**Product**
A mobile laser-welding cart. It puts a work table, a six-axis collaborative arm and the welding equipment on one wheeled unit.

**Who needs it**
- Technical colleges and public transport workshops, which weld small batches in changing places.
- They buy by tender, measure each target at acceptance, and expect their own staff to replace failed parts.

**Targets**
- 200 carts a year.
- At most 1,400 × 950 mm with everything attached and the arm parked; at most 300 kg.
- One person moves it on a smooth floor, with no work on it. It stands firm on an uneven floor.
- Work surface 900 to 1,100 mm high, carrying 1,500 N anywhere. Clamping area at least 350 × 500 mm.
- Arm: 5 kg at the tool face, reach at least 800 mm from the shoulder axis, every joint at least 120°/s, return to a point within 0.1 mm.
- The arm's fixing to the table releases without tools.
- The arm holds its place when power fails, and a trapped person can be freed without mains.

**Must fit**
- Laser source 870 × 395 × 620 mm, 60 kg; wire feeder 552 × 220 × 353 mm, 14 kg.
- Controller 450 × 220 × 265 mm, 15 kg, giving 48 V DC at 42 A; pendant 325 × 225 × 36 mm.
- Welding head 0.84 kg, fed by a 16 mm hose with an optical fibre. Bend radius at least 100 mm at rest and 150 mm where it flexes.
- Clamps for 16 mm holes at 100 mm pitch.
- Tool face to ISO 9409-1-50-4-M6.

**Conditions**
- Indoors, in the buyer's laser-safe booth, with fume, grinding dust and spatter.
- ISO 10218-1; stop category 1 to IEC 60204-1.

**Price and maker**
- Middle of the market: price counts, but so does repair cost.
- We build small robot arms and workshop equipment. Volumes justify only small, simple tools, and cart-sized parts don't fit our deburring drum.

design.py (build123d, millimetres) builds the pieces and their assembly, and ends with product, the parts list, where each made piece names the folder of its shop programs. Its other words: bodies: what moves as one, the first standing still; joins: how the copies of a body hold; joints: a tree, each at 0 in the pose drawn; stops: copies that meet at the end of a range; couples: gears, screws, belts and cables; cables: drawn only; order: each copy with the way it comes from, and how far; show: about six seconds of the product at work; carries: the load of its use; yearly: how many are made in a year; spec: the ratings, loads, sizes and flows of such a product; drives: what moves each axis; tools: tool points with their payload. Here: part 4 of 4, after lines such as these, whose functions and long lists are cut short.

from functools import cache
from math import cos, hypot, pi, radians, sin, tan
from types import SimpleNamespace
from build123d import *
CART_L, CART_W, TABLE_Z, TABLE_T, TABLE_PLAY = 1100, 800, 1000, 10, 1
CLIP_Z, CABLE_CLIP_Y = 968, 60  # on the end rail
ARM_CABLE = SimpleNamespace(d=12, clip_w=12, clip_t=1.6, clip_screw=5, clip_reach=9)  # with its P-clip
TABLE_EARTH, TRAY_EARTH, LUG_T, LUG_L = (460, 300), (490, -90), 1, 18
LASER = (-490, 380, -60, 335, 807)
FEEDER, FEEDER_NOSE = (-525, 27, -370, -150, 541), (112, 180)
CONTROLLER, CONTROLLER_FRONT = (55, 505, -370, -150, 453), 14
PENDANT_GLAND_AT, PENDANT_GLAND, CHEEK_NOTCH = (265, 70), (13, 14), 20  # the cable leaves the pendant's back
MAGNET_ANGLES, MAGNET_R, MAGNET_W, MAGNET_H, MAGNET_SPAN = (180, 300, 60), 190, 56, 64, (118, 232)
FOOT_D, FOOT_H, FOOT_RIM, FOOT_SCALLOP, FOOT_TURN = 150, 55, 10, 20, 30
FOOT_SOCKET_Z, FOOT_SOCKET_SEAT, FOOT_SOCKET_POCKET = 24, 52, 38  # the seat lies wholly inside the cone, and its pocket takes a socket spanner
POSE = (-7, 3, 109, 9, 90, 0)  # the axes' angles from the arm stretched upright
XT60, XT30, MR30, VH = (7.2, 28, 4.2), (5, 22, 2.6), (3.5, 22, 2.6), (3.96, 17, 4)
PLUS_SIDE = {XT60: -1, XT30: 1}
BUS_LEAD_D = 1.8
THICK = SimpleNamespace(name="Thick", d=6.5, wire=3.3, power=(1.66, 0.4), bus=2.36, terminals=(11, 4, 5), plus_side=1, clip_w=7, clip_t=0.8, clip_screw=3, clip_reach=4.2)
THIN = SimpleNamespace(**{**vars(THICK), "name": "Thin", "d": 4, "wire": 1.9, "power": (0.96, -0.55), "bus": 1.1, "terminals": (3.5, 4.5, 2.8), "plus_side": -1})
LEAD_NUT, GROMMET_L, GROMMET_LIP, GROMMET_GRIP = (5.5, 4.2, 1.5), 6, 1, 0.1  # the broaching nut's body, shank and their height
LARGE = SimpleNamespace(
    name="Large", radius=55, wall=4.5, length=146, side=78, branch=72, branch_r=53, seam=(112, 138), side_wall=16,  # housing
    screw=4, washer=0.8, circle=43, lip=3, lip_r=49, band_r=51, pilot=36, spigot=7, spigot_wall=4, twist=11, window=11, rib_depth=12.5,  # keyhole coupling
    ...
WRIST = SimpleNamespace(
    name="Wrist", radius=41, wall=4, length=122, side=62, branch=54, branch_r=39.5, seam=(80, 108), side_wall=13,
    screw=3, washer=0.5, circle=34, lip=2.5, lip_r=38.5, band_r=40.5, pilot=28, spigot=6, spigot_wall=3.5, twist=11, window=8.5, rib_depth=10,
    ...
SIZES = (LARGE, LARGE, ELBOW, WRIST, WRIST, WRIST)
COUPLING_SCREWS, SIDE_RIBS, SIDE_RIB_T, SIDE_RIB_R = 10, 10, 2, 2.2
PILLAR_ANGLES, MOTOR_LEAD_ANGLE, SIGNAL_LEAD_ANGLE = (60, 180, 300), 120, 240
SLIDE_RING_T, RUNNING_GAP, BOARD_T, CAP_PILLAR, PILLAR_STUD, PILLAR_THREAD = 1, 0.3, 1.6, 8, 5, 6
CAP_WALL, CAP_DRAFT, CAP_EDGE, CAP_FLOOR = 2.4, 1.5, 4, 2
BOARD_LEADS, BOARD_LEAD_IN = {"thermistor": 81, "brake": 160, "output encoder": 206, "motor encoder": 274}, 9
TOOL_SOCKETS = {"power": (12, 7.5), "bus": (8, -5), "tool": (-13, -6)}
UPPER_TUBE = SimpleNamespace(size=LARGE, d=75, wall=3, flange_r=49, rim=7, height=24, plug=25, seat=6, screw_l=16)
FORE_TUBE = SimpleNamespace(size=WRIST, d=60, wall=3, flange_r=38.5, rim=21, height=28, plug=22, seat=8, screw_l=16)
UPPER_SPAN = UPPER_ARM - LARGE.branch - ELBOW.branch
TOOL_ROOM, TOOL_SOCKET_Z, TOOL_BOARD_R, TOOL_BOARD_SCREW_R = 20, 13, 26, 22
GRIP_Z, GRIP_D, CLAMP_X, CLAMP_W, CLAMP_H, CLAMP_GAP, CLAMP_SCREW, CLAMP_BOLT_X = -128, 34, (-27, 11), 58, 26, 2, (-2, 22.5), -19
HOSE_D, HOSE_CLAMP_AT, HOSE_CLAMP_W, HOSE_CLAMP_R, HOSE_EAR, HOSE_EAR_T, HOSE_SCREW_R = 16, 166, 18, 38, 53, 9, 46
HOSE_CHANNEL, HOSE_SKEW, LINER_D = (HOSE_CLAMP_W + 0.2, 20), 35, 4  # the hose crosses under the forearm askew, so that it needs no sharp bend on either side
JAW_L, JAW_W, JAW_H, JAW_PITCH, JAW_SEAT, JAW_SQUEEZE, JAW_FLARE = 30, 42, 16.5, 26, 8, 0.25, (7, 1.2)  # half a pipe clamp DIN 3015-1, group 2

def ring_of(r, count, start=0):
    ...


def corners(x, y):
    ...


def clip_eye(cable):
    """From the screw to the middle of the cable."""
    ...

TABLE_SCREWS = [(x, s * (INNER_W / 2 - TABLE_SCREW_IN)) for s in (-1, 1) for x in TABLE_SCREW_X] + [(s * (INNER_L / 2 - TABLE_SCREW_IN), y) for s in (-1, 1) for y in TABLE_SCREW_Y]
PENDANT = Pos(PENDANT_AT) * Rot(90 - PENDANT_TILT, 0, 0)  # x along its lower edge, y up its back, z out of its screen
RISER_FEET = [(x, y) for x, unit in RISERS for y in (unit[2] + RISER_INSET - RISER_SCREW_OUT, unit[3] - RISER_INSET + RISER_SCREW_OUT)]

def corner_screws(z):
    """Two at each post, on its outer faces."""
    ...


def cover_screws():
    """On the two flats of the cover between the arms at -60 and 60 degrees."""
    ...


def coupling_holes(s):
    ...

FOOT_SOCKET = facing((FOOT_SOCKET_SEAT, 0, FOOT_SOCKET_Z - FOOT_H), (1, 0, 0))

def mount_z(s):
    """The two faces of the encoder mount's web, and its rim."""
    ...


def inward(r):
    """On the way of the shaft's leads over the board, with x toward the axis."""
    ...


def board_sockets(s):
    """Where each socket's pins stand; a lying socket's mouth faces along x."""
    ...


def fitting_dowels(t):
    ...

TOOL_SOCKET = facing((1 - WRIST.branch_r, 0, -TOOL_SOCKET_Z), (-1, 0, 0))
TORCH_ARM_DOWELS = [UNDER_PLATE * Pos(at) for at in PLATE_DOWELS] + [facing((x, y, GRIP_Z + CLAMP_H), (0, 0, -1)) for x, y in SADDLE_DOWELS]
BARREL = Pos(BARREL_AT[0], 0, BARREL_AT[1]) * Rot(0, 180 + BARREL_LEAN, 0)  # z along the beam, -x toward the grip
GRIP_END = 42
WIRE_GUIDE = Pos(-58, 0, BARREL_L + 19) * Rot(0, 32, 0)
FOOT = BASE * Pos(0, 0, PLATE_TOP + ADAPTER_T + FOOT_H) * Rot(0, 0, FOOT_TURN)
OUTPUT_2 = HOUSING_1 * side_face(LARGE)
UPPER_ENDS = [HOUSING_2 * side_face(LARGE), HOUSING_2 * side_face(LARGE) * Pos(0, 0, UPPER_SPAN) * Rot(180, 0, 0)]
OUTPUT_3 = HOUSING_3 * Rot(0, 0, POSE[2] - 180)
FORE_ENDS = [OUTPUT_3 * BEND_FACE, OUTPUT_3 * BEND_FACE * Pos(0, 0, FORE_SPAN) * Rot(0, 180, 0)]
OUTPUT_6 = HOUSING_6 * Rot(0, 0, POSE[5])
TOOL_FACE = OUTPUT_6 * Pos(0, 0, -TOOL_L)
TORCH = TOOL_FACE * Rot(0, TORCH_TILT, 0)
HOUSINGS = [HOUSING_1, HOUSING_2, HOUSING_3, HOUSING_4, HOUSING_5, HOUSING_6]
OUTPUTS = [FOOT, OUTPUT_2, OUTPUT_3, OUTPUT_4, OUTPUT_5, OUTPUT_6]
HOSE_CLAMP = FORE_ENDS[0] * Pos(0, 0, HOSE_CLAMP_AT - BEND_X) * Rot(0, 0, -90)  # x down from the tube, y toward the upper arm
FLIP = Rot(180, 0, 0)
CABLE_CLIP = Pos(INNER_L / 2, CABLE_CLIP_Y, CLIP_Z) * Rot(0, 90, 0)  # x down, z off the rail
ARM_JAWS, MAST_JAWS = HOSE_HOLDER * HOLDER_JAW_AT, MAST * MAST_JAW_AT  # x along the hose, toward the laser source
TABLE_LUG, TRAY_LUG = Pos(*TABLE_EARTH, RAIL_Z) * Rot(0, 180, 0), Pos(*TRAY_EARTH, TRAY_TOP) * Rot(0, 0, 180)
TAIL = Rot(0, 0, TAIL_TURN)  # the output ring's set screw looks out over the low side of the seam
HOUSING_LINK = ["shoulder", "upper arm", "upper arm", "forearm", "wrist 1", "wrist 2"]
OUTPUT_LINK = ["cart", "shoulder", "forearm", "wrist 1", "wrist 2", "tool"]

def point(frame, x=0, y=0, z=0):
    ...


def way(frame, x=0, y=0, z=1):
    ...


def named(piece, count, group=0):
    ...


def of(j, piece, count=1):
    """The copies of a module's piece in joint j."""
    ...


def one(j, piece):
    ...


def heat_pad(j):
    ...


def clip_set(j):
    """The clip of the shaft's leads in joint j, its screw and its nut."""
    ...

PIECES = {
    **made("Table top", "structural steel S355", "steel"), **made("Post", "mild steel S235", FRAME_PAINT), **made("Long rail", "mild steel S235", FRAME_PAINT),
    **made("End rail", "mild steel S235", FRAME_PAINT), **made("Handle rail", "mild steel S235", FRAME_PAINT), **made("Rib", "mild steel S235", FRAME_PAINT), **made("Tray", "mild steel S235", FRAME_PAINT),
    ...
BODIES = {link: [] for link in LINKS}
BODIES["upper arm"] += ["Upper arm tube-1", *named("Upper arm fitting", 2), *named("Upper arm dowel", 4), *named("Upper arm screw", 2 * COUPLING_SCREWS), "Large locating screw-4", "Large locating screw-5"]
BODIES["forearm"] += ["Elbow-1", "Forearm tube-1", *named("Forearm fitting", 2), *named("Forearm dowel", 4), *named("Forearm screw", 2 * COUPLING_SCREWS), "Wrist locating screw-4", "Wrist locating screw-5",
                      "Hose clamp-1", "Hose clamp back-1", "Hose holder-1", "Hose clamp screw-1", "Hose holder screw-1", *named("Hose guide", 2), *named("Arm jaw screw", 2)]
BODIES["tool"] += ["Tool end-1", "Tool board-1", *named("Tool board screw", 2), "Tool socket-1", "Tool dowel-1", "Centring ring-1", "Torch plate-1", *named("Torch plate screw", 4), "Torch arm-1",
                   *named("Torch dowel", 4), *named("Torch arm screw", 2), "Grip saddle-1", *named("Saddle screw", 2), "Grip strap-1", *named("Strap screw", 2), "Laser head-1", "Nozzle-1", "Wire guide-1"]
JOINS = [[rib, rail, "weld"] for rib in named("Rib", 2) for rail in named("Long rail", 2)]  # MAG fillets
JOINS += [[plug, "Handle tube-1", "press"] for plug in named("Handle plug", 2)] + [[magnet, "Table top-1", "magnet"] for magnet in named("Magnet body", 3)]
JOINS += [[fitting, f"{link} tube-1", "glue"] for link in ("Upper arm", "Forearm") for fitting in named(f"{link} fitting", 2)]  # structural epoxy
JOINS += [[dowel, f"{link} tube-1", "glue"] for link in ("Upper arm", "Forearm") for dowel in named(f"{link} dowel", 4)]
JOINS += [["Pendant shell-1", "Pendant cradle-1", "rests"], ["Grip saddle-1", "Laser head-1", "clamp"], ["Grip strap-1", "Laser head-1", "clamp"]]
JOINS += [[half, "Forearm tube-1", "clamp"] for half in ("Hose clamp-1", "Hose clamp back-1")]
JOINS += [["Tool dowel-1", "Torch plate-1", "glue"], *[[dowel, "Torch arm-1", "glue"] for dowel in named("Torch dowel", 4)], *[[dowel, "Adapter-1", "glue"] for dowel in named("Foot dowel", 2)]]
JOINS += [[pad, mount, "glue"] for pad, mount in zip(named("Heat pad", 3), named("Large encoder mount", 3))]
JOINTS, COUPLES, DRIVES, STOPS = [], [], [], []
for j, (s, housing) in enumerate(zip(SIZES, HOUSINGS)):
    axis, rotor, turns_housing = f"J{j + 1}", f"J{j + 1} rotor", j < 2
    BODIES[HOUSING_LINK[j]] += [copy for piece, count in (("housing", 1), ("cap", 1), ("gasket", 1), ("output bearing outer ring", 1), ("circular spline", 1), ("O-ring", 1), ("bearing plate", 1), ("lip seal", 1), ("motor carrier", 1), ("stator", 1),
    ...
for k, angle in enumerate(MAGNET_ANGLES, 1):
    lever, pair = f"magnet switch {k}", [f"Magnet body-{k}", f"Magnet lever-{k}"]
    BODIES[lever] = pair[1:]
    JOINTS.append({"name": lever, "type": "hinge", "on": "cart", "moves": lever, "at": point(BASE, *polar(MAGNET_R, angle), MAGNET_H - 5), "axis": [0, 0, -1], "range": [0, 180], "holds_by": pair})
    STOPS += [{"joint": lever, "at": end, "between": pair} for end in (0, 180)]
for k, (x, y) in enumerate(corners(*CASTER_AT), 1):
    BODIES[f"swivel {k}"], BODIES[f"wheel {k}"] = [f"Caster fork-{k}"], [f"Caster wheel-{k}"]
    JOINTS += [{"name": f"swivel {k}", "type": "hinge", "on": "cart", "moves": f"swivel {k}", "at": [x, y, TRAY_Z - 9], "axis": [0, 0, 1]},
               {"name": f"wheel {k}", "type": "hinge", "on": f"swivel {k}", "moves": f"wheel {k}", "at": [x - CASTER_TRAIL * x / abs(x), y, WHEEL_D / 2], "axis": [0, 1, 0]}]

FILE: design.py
# ---------------------------------------------------------------- order of assembly
def put(what, frame=Location(), direction=(0, 0, 1), travel=60, **more):
    return {"put": [what] if isinstance(what, str) else what, "from": way(frame, *direction), "travel": travel, **more}


def each(names, frames, travel=40):
    return [put(name, frame, travel=travel) for name, frame in zip(names, frames)]


FRONT = (0, 0, -1)


def module_steps(j):
    """Rotor, motor, reducer and output are built aside, then stacked into the housing."""
    s, h, tag = SIZES[j], HOUSINGS[j], f"J{j + 1}"
    front, rear = zip(of(j, "rotor bearing inner", 2), of(j, "rotor bearing outer", 2))
    dowel, ring_screw, reader_screw = of(j, "mount dowel", 2), of(j, "ring screw", 2), of(j, "reader screw", 4)
    clip, clip_screw, clip_nut = clip_set(j)
    return [
        {"group": f"{tag} board", "steps": [{"put": of(j, "drive board")}, put(clip_nut, h, FRONT, 10)]},
        {"group": f"{tag} rotor set", "steps": [{"put": of(j, "rotor shaft")}, put(of(j, "rotor"), h, travel=70), put(list(front), h, FRONT, 40), put(list(rear), h, travel=40)]},
        {"group": f"{tag} plate", "steps": [{"put": of(j, "bearing plate")}, put(of(j, "lip seal"), h, FRONT, 15)]},
        {"group": f"{tag} mount", "steps": [{"put": of(j, "encoder mount")}, put(dowel[1], h, travel=15), put(of(j, "motor encoder"), h, FRONT, 30), put(reader_screw[:2], h, FRONT, 30)]},
        {"group": f"{tag} motor", "steps": [
            {"put": of(j, "motor carrier")}, put(dowel[0], h, travel=15), put(of(j, "stator"), h, FRONT, 50), put(f"@{tag} rotor set", h, FRONT, 80), put(f"@{tag} plate", h, FRONT, 40),
            put(of(j, "wave generator"), h, FRONT, 30), put(of(j, "shaft nut"), h, FRONT, 20), put(of(j, "brake body") + of(j, "brake disc"), h, travel=30), put(of(j, "brake screw", 3), h, travel=30),
            put(of(j, "motor code ring"), h, travel=15), put(ring_screw[0], h, (1, 0, 0), 25), put(f"@{tag} mount", h, travel=30), put(of(j, "board pillar", 3), h, travel=45)]},
        {"group": f"{tag} reducer", "steps": [
            {"put": [one(j, part) for part in ("output bearing outer ring", "output bearing inner ring", "circular spline", "flexspline")]}, put(of(j, "inner seal"), h, travel=30), put(of(j, "O-ring"), h, travel=10)]},
        {"group": f"{tag} output", "steps": [{"put": of(j, "output flange")}, put(of(j, "slide ring"), h, travel=15), put(of(j, "output shaft"), h, travel=20), put(of(j, "wire sleeve"), h, travel=140)]},
        {"group": tag, "steps": [
            {"put": of(j, "housing")}, put(f"@{tag} motor", h, FRONT, 140), put(f"@{tag} reducer", h, FRONT, 55), put(of(j, "reducer screw", s.unit_screws), h, FRONT, 70),
            put(f"@{tag} output", h, FRONT, 140), put(of(j, "flange screw", s.flange_screws), h, FRONT, 30), put(of(j, "tail bearing inner") + of(j, "tail bearing outer"), h, travel=25),
            put(of(j, "output encoder"), h, travel=25), put(reader_screw[2:], h, travel=25), put(of(j, "output code ring"), h, travel=25), put(ring_screw[1], h * TAIL, (1, 0, 0), 50),
            *[put(pad, h, travel=20) for pad in heat_pad(j) + of(j, "board rest")], put(f"@{tag} board", h, travel=30), put(of(j, "cap pillar", 3), h, travel=20),
            put(of(j, "lead grommet"), h, FRONT, 20), put(clip, h, travel=20), put(clip_screw, h, travel=20),
            *([put(of(j - 1, "coupling screw", COUPLING_SCREWS), OUTPUTS[j - 1], travel=20)] if j > 3 else [])]}]


def twisted(j, group):
    """A keyhole coupling: the heads pass the keyholes, a twist seats them, and an open torque spanner tightens them through the side gap before the band closes it."""
    sense = 1 if j < 2 else -1
    return [put("@" + group, OUTPUTS[j], (0, 0, sense), 20, turn={"at": point(OUTPUTS[j]), "axis": way(OUTPUTS[j]), "angle": -sense * SIZES[j].twist}),
            put(of(j, "locating screw"), OUTPUTS[j], (1, 0, 0), 30), {"put": of(j, "band"), "in_place": "opened"}]  # the band is stretched and rolled into place uncut


def tube_steps(link, t, ends):
    return [{"group": link, "steps": [{"put": [f"{link} tube-1"]}, *[put(fitting, end, FRONT, 35) for fitting, end in zip(named(f"{link} fitting", 2), ends)],
                                      *each(named(f"{link} dowel", 4), [end * place for end in ends for place in fitting_dowels(t)], 15)]}]


def bolted(link, size, end, frame):
    paths = [[[45 * v for v in way(frame)], [2 * size.circle * v for v in way(frame, x, y, 0)]] for x, y in coupling_holes(size)]
    return [*[{"put": [screw], "path": path} for screw, path in zip(named(f"{link} screw", COUPLING_SCREWS, end), paths)], put(f"{size.name} locating screw-{4 + end}", frame, (1, 0, 0), 30)]


def unit_steps(tag, parts, risers, first):
    return [{"group": tag, "steps": [{"put": parts}, put(risers, direction=FRONT, travel=20), put(named("Unit screw", 4, first), direction=FRONT, travel=20)]}]


def behind_post(nut, place):
    """The nut comes in under the rail, beside the post."""
    out, at = Vector(way(place)), place.position
    along = (out * at.dot(out) - at).normalized()
    return {"put": [nut], "path": [list(out * -11), list(along * 50 + Vector(0, 0, -50)), list(out * 70)]}


OUTWARD = corner_screws(0)
CART_ORDER = [
    *unit_steps("laser", ["Laser case-1", "Laser hood-1", "Laser panel-1", "Laser stop button-1", "Laser latch-1", *named("Laser handle", 2)], named("Long riser", 2), 2),
    *unit_steps("feeder", ["Wire feeder-1"], named("Riser", 2), 0), *unit_steps("controller", ["Controller case-1", "Controller front-1"], named("Riser", 2, 1), 1),
    {"group": "handle", "steps": [{"put": ["Handle tube-1"]}, put("Handle bracket-1", direction=(0, -1, 0), travel=30), put("Handle bracket-2", direction=(0, 1, 0), travel=30), put("Handle plug-1", direction=(0, -1, 0), travel=20),
                                  put("Handle plug-2", direction=(0, 1, 0), travel=20), put(named("Handle set screw", 2), direction=(-1, 0, 0), travel=15)]},
    {"group": "top", "steps": [
        {"put": named("Long rail", 2)}, put(named("Rib", 2), direction=FRONT), put("End rail-1", direction=(1, 0, 0)), put("Handle rail-1", direction=(-1, 0, 0)), put("Table top-1", travel=20),
        put(named("Table screw", len(TABLE_SCREWS)), travel=35), put(named("Table nut", len(TABLE_SCREWS)), direction=FRONT, travel=20),
        put(named("Base pin", 2), travel=20), put(named("Base pin washer", 2), direction=FRONT, travel=10), put(named("Base pin screw", 2), direction=FRONT, travel=25),
        put("Earth lug-1", direction=FRONT, travel=10), put("Table earth screw-1", direction=FRONT, travel=15), put("@handle", direction=(-1, 0, 0), travel=20), put(named("Handle screw", 4), direction=(1, 0, 0), travel=25),
        put("Pendant cradle-1", direction=FRONT), put(named("Cradle screw", 2), travel=35), put(named("Cradle nut", 2), direction=FRONT, travel=20)]},
    {"group": "levellers", "steps": [{"put": named("Levelling foot", 4)}, put(named("Levelling nut", 4), travel=45)]},
    {"group": "chassis", "steps": [
        {"put": ["Tray-1"]}, *[put([f"Caster {part}-{k}" for part in ("plate", "fork", "wheel")], direction=FRONT, travel=20) for k in range(1, 5)], put(named("Caster screw", 16), direction=FRONT, travel=18),
        put(named("Caster nut", 16), travel=15), put("Tray earth screw-1", direction=FRONT, travel=15), put("Earth lug-2", travel=15), put("Earth nut-1", travel=15),
        put("@levellers", direction=FRONT, travel=35), put(named("Levelling nut", 4, 1), travel=30)]},
    {"put": ["@chassis"]},
    *[put(f"Post-{k}", direction=(a, b, 0), travel=80) for k, (a, b) in enumerate(corners(1, 1), 1)],
    *each(named("Tray screw", 8), OUTWARD, 25), *each(named("Tray nut", 8), [place * FLIP for place in OUTWARD], 13),
    put("@laser", travel=950), put(named("Riser screw", 4, 2), travel=950), put("@feeder", travel=950), put(named("Riser screw", 4), travel=950), put("@controller", travel=950), put(named("Riser screw", 4, 1), travel=950),
    put(named("Riser nut", len(RISER_FEET)), direction=FRONT, travel=12),
    put("Side holder-1", direction=(0, -1, 0), travel=20), put(named("Holder screw", 4), direction=(0, -1, 0), travel=20),
    put("@top", travel=350), *each(named("Rail screw", 8), OUTWARD, 25),
    *map(behind_post, named("Rail nut", 8), OUTWARD),
    put("Cable clip-1", CABLE_CLIP, travel=20), put("Clip screw-1", CABLE_CLIP, travel=20),
    put("Hose mast-1", CABLE_CLIP, travel=20), put(named("Mast screw", 2), CABLE_CLIP, travel=25), {"put": named("Mast nut", 2), "path": [[-12, 0, 0], [0, 0, -50], [120, 0, 0]]},
    *each(named("Hose jaw", 2), [MAST_JAWS] * 2), put(named("Mast jaw screw", 2), MAST_JAWS, travel=55), put(named("Mast jaw nut", 2), MAST_JAWS, FRONT, 20),
    {"put": ["Pendant shell-1", "Pendant bezel-1", "Pendant screen-1", "Stop button-1", "Power key-1", *named("Pendant key", 5)], "path": [[30 * v for v in way(PENDANT, 0, 1, 0)], [200 * v for v in way(PENDANT)]]}]
BASE_ORDER = [
    {"group": "base", "steps": [
        {"put": ["Base plate-1"]}, *[put([f"Magnet body-{k}", f"Magnet lever-{k}"], Rot(0, 0, a), (1, 0, 0), 50) for k, a in enumerate(MAGNET_ANGLES, 1)], put(named("Magnet screw", 6)),
        *[step for k, a in enumerate(MAGNET_ANGLES) for step in (put(f"Base cover-{k + 1}", Rot(0, 0, a + 60), (1, 0, 0), 70), *each(named("Cover screw", 4, k), [Rot(0, 0, a + 60) * place for place in cover_screws()], 15))],
        put("Adapter-1"), put(named("Foot dowel", 2)), put(named("Adapter screw", 6)), put("Foot-1"), put(named("Foot screw", 4), travel=70), put("Foot socket-1", FOOT * FOOT_SOCKET, travel=35)]},
    put("@base")]
ARM_ORDER = [
    *[step for j in range(6) for step in module_steps(j)], *tube_steps("Upper arm", UPPER_TUBE, UPPER_ENDS), *tube_steps("Forearm", FORE_TUBE, FORE_ENDS),
    {"group": "elbow", "steps": [{"put": ["Elbow-1"]}, put(of(2, "coupling screw", COUPLING_SCREWS), OUTPUT_3, travel=20)]},
    {"group": "tool end", "steps": [{"put": ["Tool end-1"]}, put("Tool board-1", OUTPUT_6, travel=30), put(named("Tool board screw", 2), OUTPUT_6, travel=30), put("Tool socket-1", OUTPUT_6 * TOOL_SOCKET, travel=20),
                                    put(of(5, "coupling screw", COUPLING_SCREWS), OUTPUT_6, travel=20)]},
    {"group": "torch arm", "steps": [{"put": ["Torch arm-1"]}, *each(named("Torch dowel", 4), [TORCH * place for place in TORCH_ARM_DOWELS], 15)]},
    {"group": "torch bracket", "steps": [{"put": ["Torch plate-1"]}, put("Tool dowel-1", TOOL_FACE, travel=20), put("Centring ring-1", TOOL_FACE, travel=20), put("@torch arm", TOOL_FACE, FRONT, 20), put(named("Torch arm screw", 2), TOOL_FACE, travel=30)]},
    put(of(0, "coupling screw", COUPLING_SCREWS), travel=20), *twisted(0, "J1"), put(of(1, "coupling screw", COUPLING_SCREWS), OUTPUT_2, travel=20), *twisted(1, "J2"),
    put("@Upper arm", UPPER_ENDS[0], travel=20), *bolted("Upper arm", LARGE, 0, UPPER_ENDS[0]), put("@J3", UPPER_ENDS[1], FRONT, 20), *bolted("Upper arm", LARGE, 1, UPPER_ENDS[1]), *twisted(2, "elbow"),
    put("@Forearm", FORE_ENDS[0], travel=20), *bolted("Forearm", WRIST, 0, FORE_ENDS[0]), put("@J4", FORE_ENDS[1], FRONT, 20), *bolted("Forearm", WRIST, 1, FORE_ENDS[1]),
    *twisted(3, "J5"), *twisted(4, "J6"), *twisted(5, "tool end"),
    *[step for j in range(6) for step in (put(of(j, "gasket"), HOUSINGS[j], travel=50), put(of(j, "cap"), HOUSINGS[j], travel=50), put(of(j, "cap screw", 3), HOUSINGS[j], travel=15))],
    put("@torch bracket", TOOL_FACE, FRONT, 15), put(named("Torch plate screw", 4), TOOL_FACE, FRONT, 25), put("Grip saddle-1", TORCH, FRONT, 15), put(named("Saddle screw", 2), TORCH, FRONT, 40),
    {"put": ["Laser head-1", "Nozzle-1", "Wire guide-1"], "path": [[14.5 * v for v in way(TORCH, *FRONT)], [100 * v for v in way(TORCH, -1, 0, 0)]]},
    put("Grip strap-1", TORCH, FRONT, 30), put(named("Strap screw", 2), TORCH, FRONT, 45),
    put("Hose clamp back-1", HOSE_CLAMP, (0, 1, 0), 40), put("Hose clamp-1", HOSE_CLAMP, (0, -1, 0), 40), put("Hose holder-1", HOSE_CLAMP, (0, -1, 0), 30),
    put(["Hose clamp screw-1", "Hose holder screw-1"], HOSE_CLAMP, (0, -1, 0), 45), *each(named("Hose guide", 2), [ARM_JAWS] * 2), put(named("Arm jaw screw", 2), ARM_JAWS, travel=45)]


# ---------------------------------------------------------------- cables
UNDER_CAP, LEAD_D, LEAD_ASIDE, LEAD_TURNS = 1.1, 1.2, 0.7, {"thermistor": (14,), "brake": (60, 20), "output encoder": (12,), "motor encoder": (12,)}  # degrees before each thin lead's socket
# In each hollow shaft the leads lie straight at the axis's zero, and twist between the clip on the board and the grommet at the flange. Past the grommet they have a fixed lay, toward the next board
SHAFT_TWIST, SHAFT_LAY = (-POSE[0], -POSE[1], POSE[2], -POSE[3], POSE[4], POSE[5]), (-30, 30, 30, 30, 30, 0)


def stop(link, frame, at, heading):
    return [link, point(frame, *at), way(frame, *heading)]


def backward(stops):
    return [[link, at, [-v for v in heading]] for link, at, heading in stops[::-1]]


def socket_frame(j, name):
    s = SIZES[j]
    return HOUSINGS[j] * Pos(0, 0, s.board + BOARD_T) * board_sockets(s)[name]


def out_of_plug(link, frame, plug, pole):
    """From a lying socket's pin to where the wire leaves the plug."""
    pitch, length, high = plug
    return [stop(link, frame, (x, pole * pitch, high), (1, 0, 0)) for x in (4, length)]


def arch(j, start, end):
    """Up from one place on the board, over just under the cap, and down at the other."""
    s, (x0, y0), (x1, y1) = SIZES[j], start, end
    dx, dy, high = (x1 - x0) / 2, (y1 - y0) / 2, s.length - CAP_WALL - UNDER_CAP
    rise = min(hypot(dx, dy), high - s.board - BOARD_T - 1)
    return [stop(HOUSING_LINK[j], HOUSINGS[j], (x0 + dx * (1 - u), y0 + dy * (1 - u), high - rise * (1 - v)), (dx * v, dy * v, rise * u)) for u, v in ring_of(1, 8)[:5]]


def lane(lead, pole):
    """A wire's place in its bundle, across and up. pole: -0.5 and 0.5 are the power wires, 0 is the bus lead."""
    return (2 * pole * lead.power[0], lead.power[1]) if pole else (0, lead.bus)


def turning(link, frame, at, z0, z1, angle):
    """Down a bundle that turns by the angle between two heights, easing in and out; without its last stop."""
    x, y = at
    steps = [(k / 4, (1 - cos(pi * k / 4)) / 2, radians(angle) * pi / 2 * sin(pi * k / 4) / (z0 - z1)) for k in range(4)]
    return [stop(link, frame * Rot(0, 0, angle * share), (x, y, z0 + (z1 - z0) * u), (-y * rate, x * rate, -1)) for u, share, rate in steps]


def through_shaft(j, pole):
    """From the board's terminal or socket through the clip into the hollow shaft, down it, and out through the grommet."""
    s, link, pole = SIZES[j], HOUSING_LINK[j], pole * SIZES[j].lead.plus_side
    (across, up), high, mouth = lane(s.lead, pole), clip_eye(s.lead)[2], s.clip_r + s.lead.clip_w
    axis = HOUSINGS[j] * inward(0)
    top, output = axis * Pos(0, 0, s.board + BOARD_T), axis * Rot(0, 0, SHAFT_TWIST[j])
    if pole:
        pitch, length, z = s.lead.terminals
        aim = (across - pole * pitch) / (s.terminal_r - mouth - length) * (s.lead is THICK)  # the lugs are turned toward the clip
        run = [stop(link, top, (x - s.terminal_r, pole * pitch + aim * x, z), (1, aim, 0)) for x in (0, length)]
    else:
        x, y, _ = (inward(0).inverse() * Pos(s.bus_sockets[0])).position
        rise = s.length - CAP_WALL - UNDER_CAP - s.board - BOARD_T - 1
        run = [stop(link, top, at, heading) for at, heading in (((x, y, 0.5), (0, 0, 1)), ((x - rise, y, rise + 0.5), (-1, 0, 0)), ((-mouth - y / 2 - 1.5, y / 2, high + up + 2.6), (0, -1, (high + up - rise) / 14)))]
    run += [stop(link, top, (-r, across, high + up), (1, 0, 0)) for r in (mouth, s.clip_r)]
    run += turning(link, axis, (up, across), s.board + BOARD_T + high - s.clip_r, GROMMET_L, SHAFT_TWIST[j]) + [stop(OUTPUT_LINK[j], output, (up, across, GROMMET_L), FRONT)]
    return run + turning(OUTPUT_LINK[j], output, (up, across), -GROMMET_LIP, -s.lay_l, SHAFT_LAY[j])[:4 if SHAFT_LAY[j] else 1]


def through_side(j, pole, lead):
    """From the board's socket through its notch, along the motor, and out of the side face's window. The power wires make a loop, which lets their plug be drawn."""
    s, h, link, pole = SIZES[j], HOUSINGS[j], HOUSING_LINK[j], pole * PLUS_SIDE[SIZES[j].power_plug]
    top, (u, up), bend = h * Pos(0, 0, s.board + BOARD_T), lane(lead, pole), 3.3 * lead.wire
    x, y = s.carrier_r + 4 + u, -up
    if pole:
        (pitch, length, high), (x0, y0) = s.power_plug, s.side_socket
        r = (x - x0 + pole * pitch) / 2
        run = out_of_plug(link, socket_frame(j, "side power"), s.power_plug, pole) + [
            *[stop(link, top, (x - r - r * u, y0 + length + r * v, high + 1), (v, u, 0)) for u, v in ring_of(1, 8)[1:5]], stop(link, top, (x, y0 + length - bend, high + 1 - bend), FRONT)]
    else:
        run = arch(j, s.bus_sockets[1], (x, y - 3))
    return run + [stop(link, h, (x, y, s.side + u + bend), FRONT), stop(link, h, (x + bend, y, s.side + u), (1, 0, 0))]


def bus_wires(pole, finish):
    """One wire of each of the seven leads, from the foot socket to the tool board."""
    (a, b), (c, d) = lane(THICK, pole), lane(THIN, pole)
    if pole:
        tool_plug = Pos(*TOOL_SOCKETS["power"], BOARD_T - TOOL_ROOM) * Rot(0, 0, 180)
        last = backward(out_of_plug("tool", OUTPUT_6 * tool_plug, XT30, pole) + [
            stop("tool", OUTPUT_6, (2.2 * pole - 18, -0.5, -13 - pole), (0, -1, 0.3)), stop("tool", OUTPUT_6, (-9, 2.2 * pole - 7, -10 - 3 * pole), (1, 0.3, 0.1))])
    else:
        last = [stop("tool", OUTPUT_6, (*TOOL_SOCKETS["bus"], BOARD_T + 0.5 - TOOL_ROOM), FRONT)]
    runs = [
        (THICK, [stop("cart", FOOT, (x, -b, FOOT_SOCKET_Z - FOOT_H + a), (-1, 0, 0)) for x in (FOOT_SOCKET_SEAT - 12, 18)] + backward(through_shaft(0, pole))),
        (THICK, through_side(0, pole, THICK) + backward(through_shaft(1, pole))),
        (THICK, through_side(1, pole, THICK) + [stop("upper arm", UPPER_ENDS[0], (-a if pole else 8, 0, UPPER_SPAN / 2), (0, 0 if pole else -0.2, 1))] + backward(through_side(2, pole, THICK))),
        (THIN, through_shaft(2, pole) + [stop("forearm", FORE_ENDS[0], (-c, d, -8), (0, 0, 1))] + backward(through_side(3, pole, THIN))),
        (THIN, through_shaft(3, pole) + backward(through_side(4, pole, THIN))),
        (THIN, through_shaft(4, pole) + backward(through_side(5, pole, THIN))),
        (THIN, through_shaft(5, pole) + last)]
    return [{"d": lead.wire if pole else BUS_LEAD_D, "finish": finish, "through": run} for lead, run in runs]


def module_leads(j):
    s, h, link = SIZES[j], HOUSINGS[j], HOUSING_LINK[j]
    motor, slot, rim = h * Rot(0, 0, MOTOR_LEAD_ANGLE), h * Rot(0, 0, SIGNAL_LEAD_ANGLE), s.board_r + 1
    (pitch, length, high), z = s.motor_plug, s.stack[1] + s.end_turn - 0.8

    def out_of_carrier(y):
        return [stop(link, motor, (s.stator_r - 3, y, z), (1, 0, 0)), stop(link, motor, (s.carrier_r + 2.5, y, z + 8.5), (0, 0, 1))]

    def phase(pole):
        bend = 3.1 * s.motor_wire
        return out_of_carrier(pole * pitch) + [stop(link, motor, (s.motor_socket_r + length + bend, pole * pitch, s.board + BOARD_T + high - bend), (0, 0, 1))] + backward(out_of_plug(link, socket_frame(j, "motor"), s.motor_plug, pole))

    def thin(name, start, z, side=0):
        """Round the encoder mount at the height z, then up round the board's rim. side: -1 and 1 are two strands that share a plug."""
        angle = BOARD_LEADS[name]
        sense = 1 if angle > (MOTOR_LEAD_ANGLE if name == "thermistor" else SIGNAL_LEAD_ANGLE) else -1
        ring = [stop(link, h * Rot(0, 0, angle - sense * back), (rim, 0, z - sense * side * LEAD_ASIDE), (-0.05, sense, 0)) for back in LEAD_TURNS[name]]
        ends = [point(Rot(0, 0, angle), r, side * LEAD_ASIDE)[:2] for r in (rim, s.board_r - BOARD_LEAD_IN)]
        return {"d": LEAD_D, "finish": "grey rubber", "through": start + ring + arch(j, *ends) + [stop(link, socket_frame(j, name), (0, side * LEAD_ASIDE, 0.5), FRONT)]}

    out_of_slot = lambda r, y, z: [stop(link, slot, (x, y, z), (1, 0, 0)) for x in (r, s.mount_r + 1)]
    low, high_face, _ = mount_z(s)
    readers = (("motor encoder", 2, low - BOARD_T - LEAD_D / 2, low - 3), ("output encoder", -2, high_face + BOARD_T + LEAD_D / 2, high_face + 1.5))
    return [*[{"d": s.motor_wire, "finish": "yellow rubber", "through": phase(pole)} for pole in (-1, 0, 1)],
            thin("thermistor", out_of_carrier(-1.5 * pitch), s.back + 10), thin("brake", out_of_slot(s.brake_r, -2, s.back + 4), s.back + 8),
            *[thin(name, out_of_slot(s.reader_r - 1.5, y + side * LEAD_ASIDE, start), z, side) for name, y, start, z in readers for side in (-1, 1)]]


def on_cart(*stops):
    return [["cart", list(at), list(heading)] for at, heading in stops]


def through_clip(clip, cable):
    """Down past the table's edge."""
    return [stop("cart", clip * Pos(clip_eye(cable)), (x, 0, 0), (1, 0, 0)) for x in (CLIP_Z - TABLE_Z, cable.clip_w)]


def through_jaws(link, jaws):
    return [stop(link, jaws, (x, 0, 0), (1, 0, 0)) for x in (-JAW_L / 2, JAW_L / 2)]


def earth_lead(lug, *stops):
    return {"d": 4, "finish": "#a8b820 rubber", "through": [stop("cart", lug, (LUG_L, 0, 2.5), (1, 0, 0)), *on_cart(*stops)]}


# The hose is clamped on the mast and slides in the guide under the forearm: the loop at the grip, 410 long, draws up to 130 from the arch of 750 that follows the arm, and gives it back.
# The fibre bends to R 100 at the least: the loop lies at R 105 and the arch at R 210. The controller keeps the axes where neither is tighter than R 100 or taut, which from the drawn pose, one axis at a time,
# is J1 +-90, J2 +-40, J3 -60 to 30, J4 -10 to 20, J5 -10 to 45, J6 +-25. For more the mast's jaws are slackened and slack is let out from under the table: with a loop of 700 J4 and J5 turn +-90, and J6 -90 to 60.
HOSE = [stop("tool", TORCH, (GRIP_END, 0, GRIP_Z), (1, 0, 0)), ["tool", [55, -111, 1200], [0.83, 0.43, 0.35]], ["forearm", [102, -65, 1333], [-0.34, -0.06, 0.94]], *through_jaws("forearm", ARM_JAWS),
        ["forearm", [311, 81, 1542], [0.65, 0.62, 0.43]], *on_cart(((600, 210, 1303), (-0.05, -0.35, -0.93))), *through_jaws("cart", MAST_JAWS),
        *on_cart(((590, 180, 700), (-0.05, -0.15, -1)), ((540, 80, 315), (0, 0, -1)), ((515, 185, 205), (-0.24, 1, 0)), ((490, 290, 315), (0, 0, 1)), ((LASER[1], 290, 425), (-1, 0, 0)))]
# The filler wire's liner leaves the feeder, enters the hose's sleeve at the laser source, and comes out of it behind the grip
LINER = [*on_cart(((0, FEEDER[3], 380), (0, 1, 0)), ((50, -100, 380), (1, 0, 0)), ((340, -100, 400), (1, 0, 0)), ((455, 30, 430), (0, 1, 0.1)), ((465, 200, 430), (0, 1, -0.1))), *backward(HOSE[1:-1]),
         stop("tool", TORCH, (10, 0, GRIP_Z - 35), (-1, 0, -0.6)), stop("tool", TORCH * BARREL * WIRE_GUIDE, (0, 0, 0), (0, 0, 1))]

# Supply rails
#   230 V: the laser source (32 A breaker) and the controller (16 A fuse) each have an earthed inlet; the feeder has 24 V from the laser source.
#   48 V 42 A: the controller, through a fuse and two contactors in series, the arm cable and the foot socket, then from board to board on the red and black wires:
#     The controller's brake chopper is on the arm's side of the contactors and is fed by that rail, so it takes the braking energy after a stop too. Each board has its own capacitors and suppressor.
#   Stop line, 48 V 1 A: the controller, through a fuse and the two stop relays in series, then from board to board in the blue lead, beside the CAN pair. It alone feeds the brakes (0.44 A).
#   12 V 0.15 A (gate drivers) and 3.3 V 0.2 A (logic, encoders): made on each drive board from the 48 V rail or the stop line, whichever is live; a diode in each keeps a turning motor from feeding the brakes.
#   24 V 0.8 A: made from the 48 V rail on the tool board, for the tool socket.
# Each joint: motor (10 A rated, limited to 14 A, on an MR30 plug; wrist 3.5 A and 5 A, on a VH plug) on its board's bridge by the three yellow leads; by a grey pair each, the brake on the board's brake switch
#   and the winding's thermistor on an analogue input; by a supply pair and a data strand each, the motor and output encoders on the two serial sockets.
# The pendant's stop button reaches the controller on two channels in the pendant cable. It opens the laser's interlock and the stop relays at once, and the contactors 0.3 s later, by a safety timer.
#   Without the stop line the brakes close, whatever the firmware does; a 33 V clamp on each coil makes that about 30 ms. Each board sees the line fall, and stops and holds its motor until then.
#   When the mains fails the stop relays drop too, and the controller's capacitors keep the rail up for 0.1 s.
#   The laser source's own stop button is wired inside that unit, and reaches the same two channels by the interlock lead.
#   The controller's travel limits trigger the same stop. Each board passes the readings of both its encoders on by the CAN pair, and the controller also stops when the two disagree or fail to arrive.
# Brake release, with the stop pressed or the mains off: the key on the controller, when it is turned, feeds the stop line from a battery; contactors and interlock stay open.
#   One brake at a time then lifts while its key on the pendant is held, or, without any processor, the service button on its board, which the cap guards. The shorted motor damps the joint.
# Each lead is finished on the bench. Its end at a hollow shaft's board has ring lugs (J1, J2: M4 for plus and M3 for minus, so they can't be crossed) or ferrules for screw terminals, and a 3-pole GH plug.
#   One after another these pass the grommet's seat, the sleeve and the board's hole, so joints, boards and leads come off without cutting or soldering. Plugs, lugs and ferrules are left off
# The table is earthed to the laser source and the tray to the controller, each by a lug on a screw of its own. The fans are inside those two units.
# Fibre (7), gas hose (6), wobble lead (5) and wire liner (4) run in one sleeve, drawn as a single hose with the liner in it
# The mains cords, the gas bottle's hose and the work clip's lead come with the laser source and the controller, and are left off
CABLES = [
    *bus_wires(0.5, "red rubber"), *bus_wires(-0.5, "black rubber"), *bus_wires(0, "blue rubber"),
    *[lead for j in range(6) for lead in module_leads(j)],
    {"d": 2.4, "finish": "grey rubber", "through": [stop("tool", OUTPUT_6 * TOOL_SOCKET, (0, 0, -9), FRONT), stop("tool", OUTPUT_6, (*TOOL_SOCKETS["tool"], BOARD_T + 0.3 - TOOL_ROOM), (1, 0, -1))]},
    {"d": HOSE_D, "finish": "#3c3c3e rubber", "through": HOSE}, {"d": LINER_D, "finish": "white plastic", "through": LINER},
    {"d": ARM_CABLE.d, "finish": "black rubber", "through": [stop("cart", FOOT * FOOT_SOCKET, (0, 0, 10), (0, 0, 1)), stop("cart", FOOT * FOOT_SOCKET, (0, 0, 30), (0, 0, 1)), *on_cart(
        ((525, 50, 1085), (0.8, 0.55, -0.6))), *through_clip(CABLE_CLIP, ARM_CABLE), *on_cart(((525, 60, 500), (-0.15, -0.1, -1)), ((485, -20, 330), (-0.4, -1, -0.5)), ((440, CONTROLLER[3], 300), (0, -1, 0)))]},  # arm cable
    {"d": 8, "finish": "black rubber", "through": [stop("cart", PENDANT, (*PENDANT_GLAND_AT, -PENDANT_GLAND[1]), FRONT), *on_cart(
        ((400, -150, 700), (0.4, 1, -0.2)), ((460, 40, 560), (0, 0.2, -1)), ((425, -40, 370), (-0.2, -1, -0.4)), ((410, CONTROLLER[3], 350), (0, -1, 0)))]},  # pendant cable
    {"d": 7, "finish": "black rubber", "through": on_cart(((380, CONTROLLER[3], 240), (0, 1, 0)), ((430, -40, 240), (0.2, 1, 0)), ((LASER[1], 40, 240), (-1, 0, 0)))},  # interlock and weld enable
    {"d": 8, "finish": "black rubber", "through": on_cart(((-40, FEEDER[3], 300), (0, 1, 0)), ((20, -105, 300), (1, 0, 0)), ((330, -105, 320), (1, 0, 0)), ((435, 20, 330), (0, 1, 0)), ((LASER[1], 100, 330), (-1, 0, 0)))},  # feeder lead
    earth_lead(TABLE_LUG, ((412, 300, 940), (0, 0, -1)), ((408, 300, 650), (0, 0, -1)), ((LASER[1], 300, 620), (-1, 0, 0))),
    earth_lead(TRAY_LUG, ((450, -90, 125), (-0.3, 0, 1)), ((450, -112, 205), (0, -0.6, 1)), ((450, CONTROLLER[3], 225), (0, -1, 0)))]

WELD = [((88, 0, 0, 0, 0, 0), 1, False), ((17.7, 9.1, -15.1, 8.4, -6.5, -9.8), 0.8, False), ((18, 10, -7.4, -2.2, -6.3, -10.2), 0.3, False),
        ((9.1, 14.1, -13.4, 1.2, -2.8, -4.3), 0.55, True), ((-0.2, 15.2, -15.4, 3.2, 1.2, 1.8), 0.55, True), ((-9.8, 11.5, -9.9, 0.1, 4.8, 7.4), 0.55, True), ((-20, 4.7, -0.8, -3.9, 8.4, 13.7), 0.55, True),
        ((-19.6, 3.8, -8.7, 6.9, 8.7, 13), 0.3, False), ((-88, 0, 0, 0, 0, 0), 0.8, False), ((0, 0, 0, 0, 0, 0), 1, False)]

product = {
    "name": "Integrated laser welding cobot cart",
    "yearly": 200,
    "pieces": PIECES, "bodies": BODIES, "joins": JOINS, "joints": JOINTS, "stops": STOPS, "couples": COUPLES, "drives": DRIVES, "cables": CABLES,
    "tools": [{"on": "Tool end-1", "at": point(TOOL_FACE), "payload_kg": 5}],
    "order": CART_ORDER + BASE_ORDER + ARM_ORDER,
    "carries": [{"on": ["Table top-1"], "newtons": 1500}],
    "show": [{"move": {f"J{j}": angle for j, angle in enumerate(angles, 1)}, "seconds": seconds, **({"steady": True} if welding else {})} for angles, seconds, welding in WELD],
    "spec": {"grams": 267000, "mates": [["Tool end-1", "PCD 50"], ["Foot-1", "PCD 130"]]}}
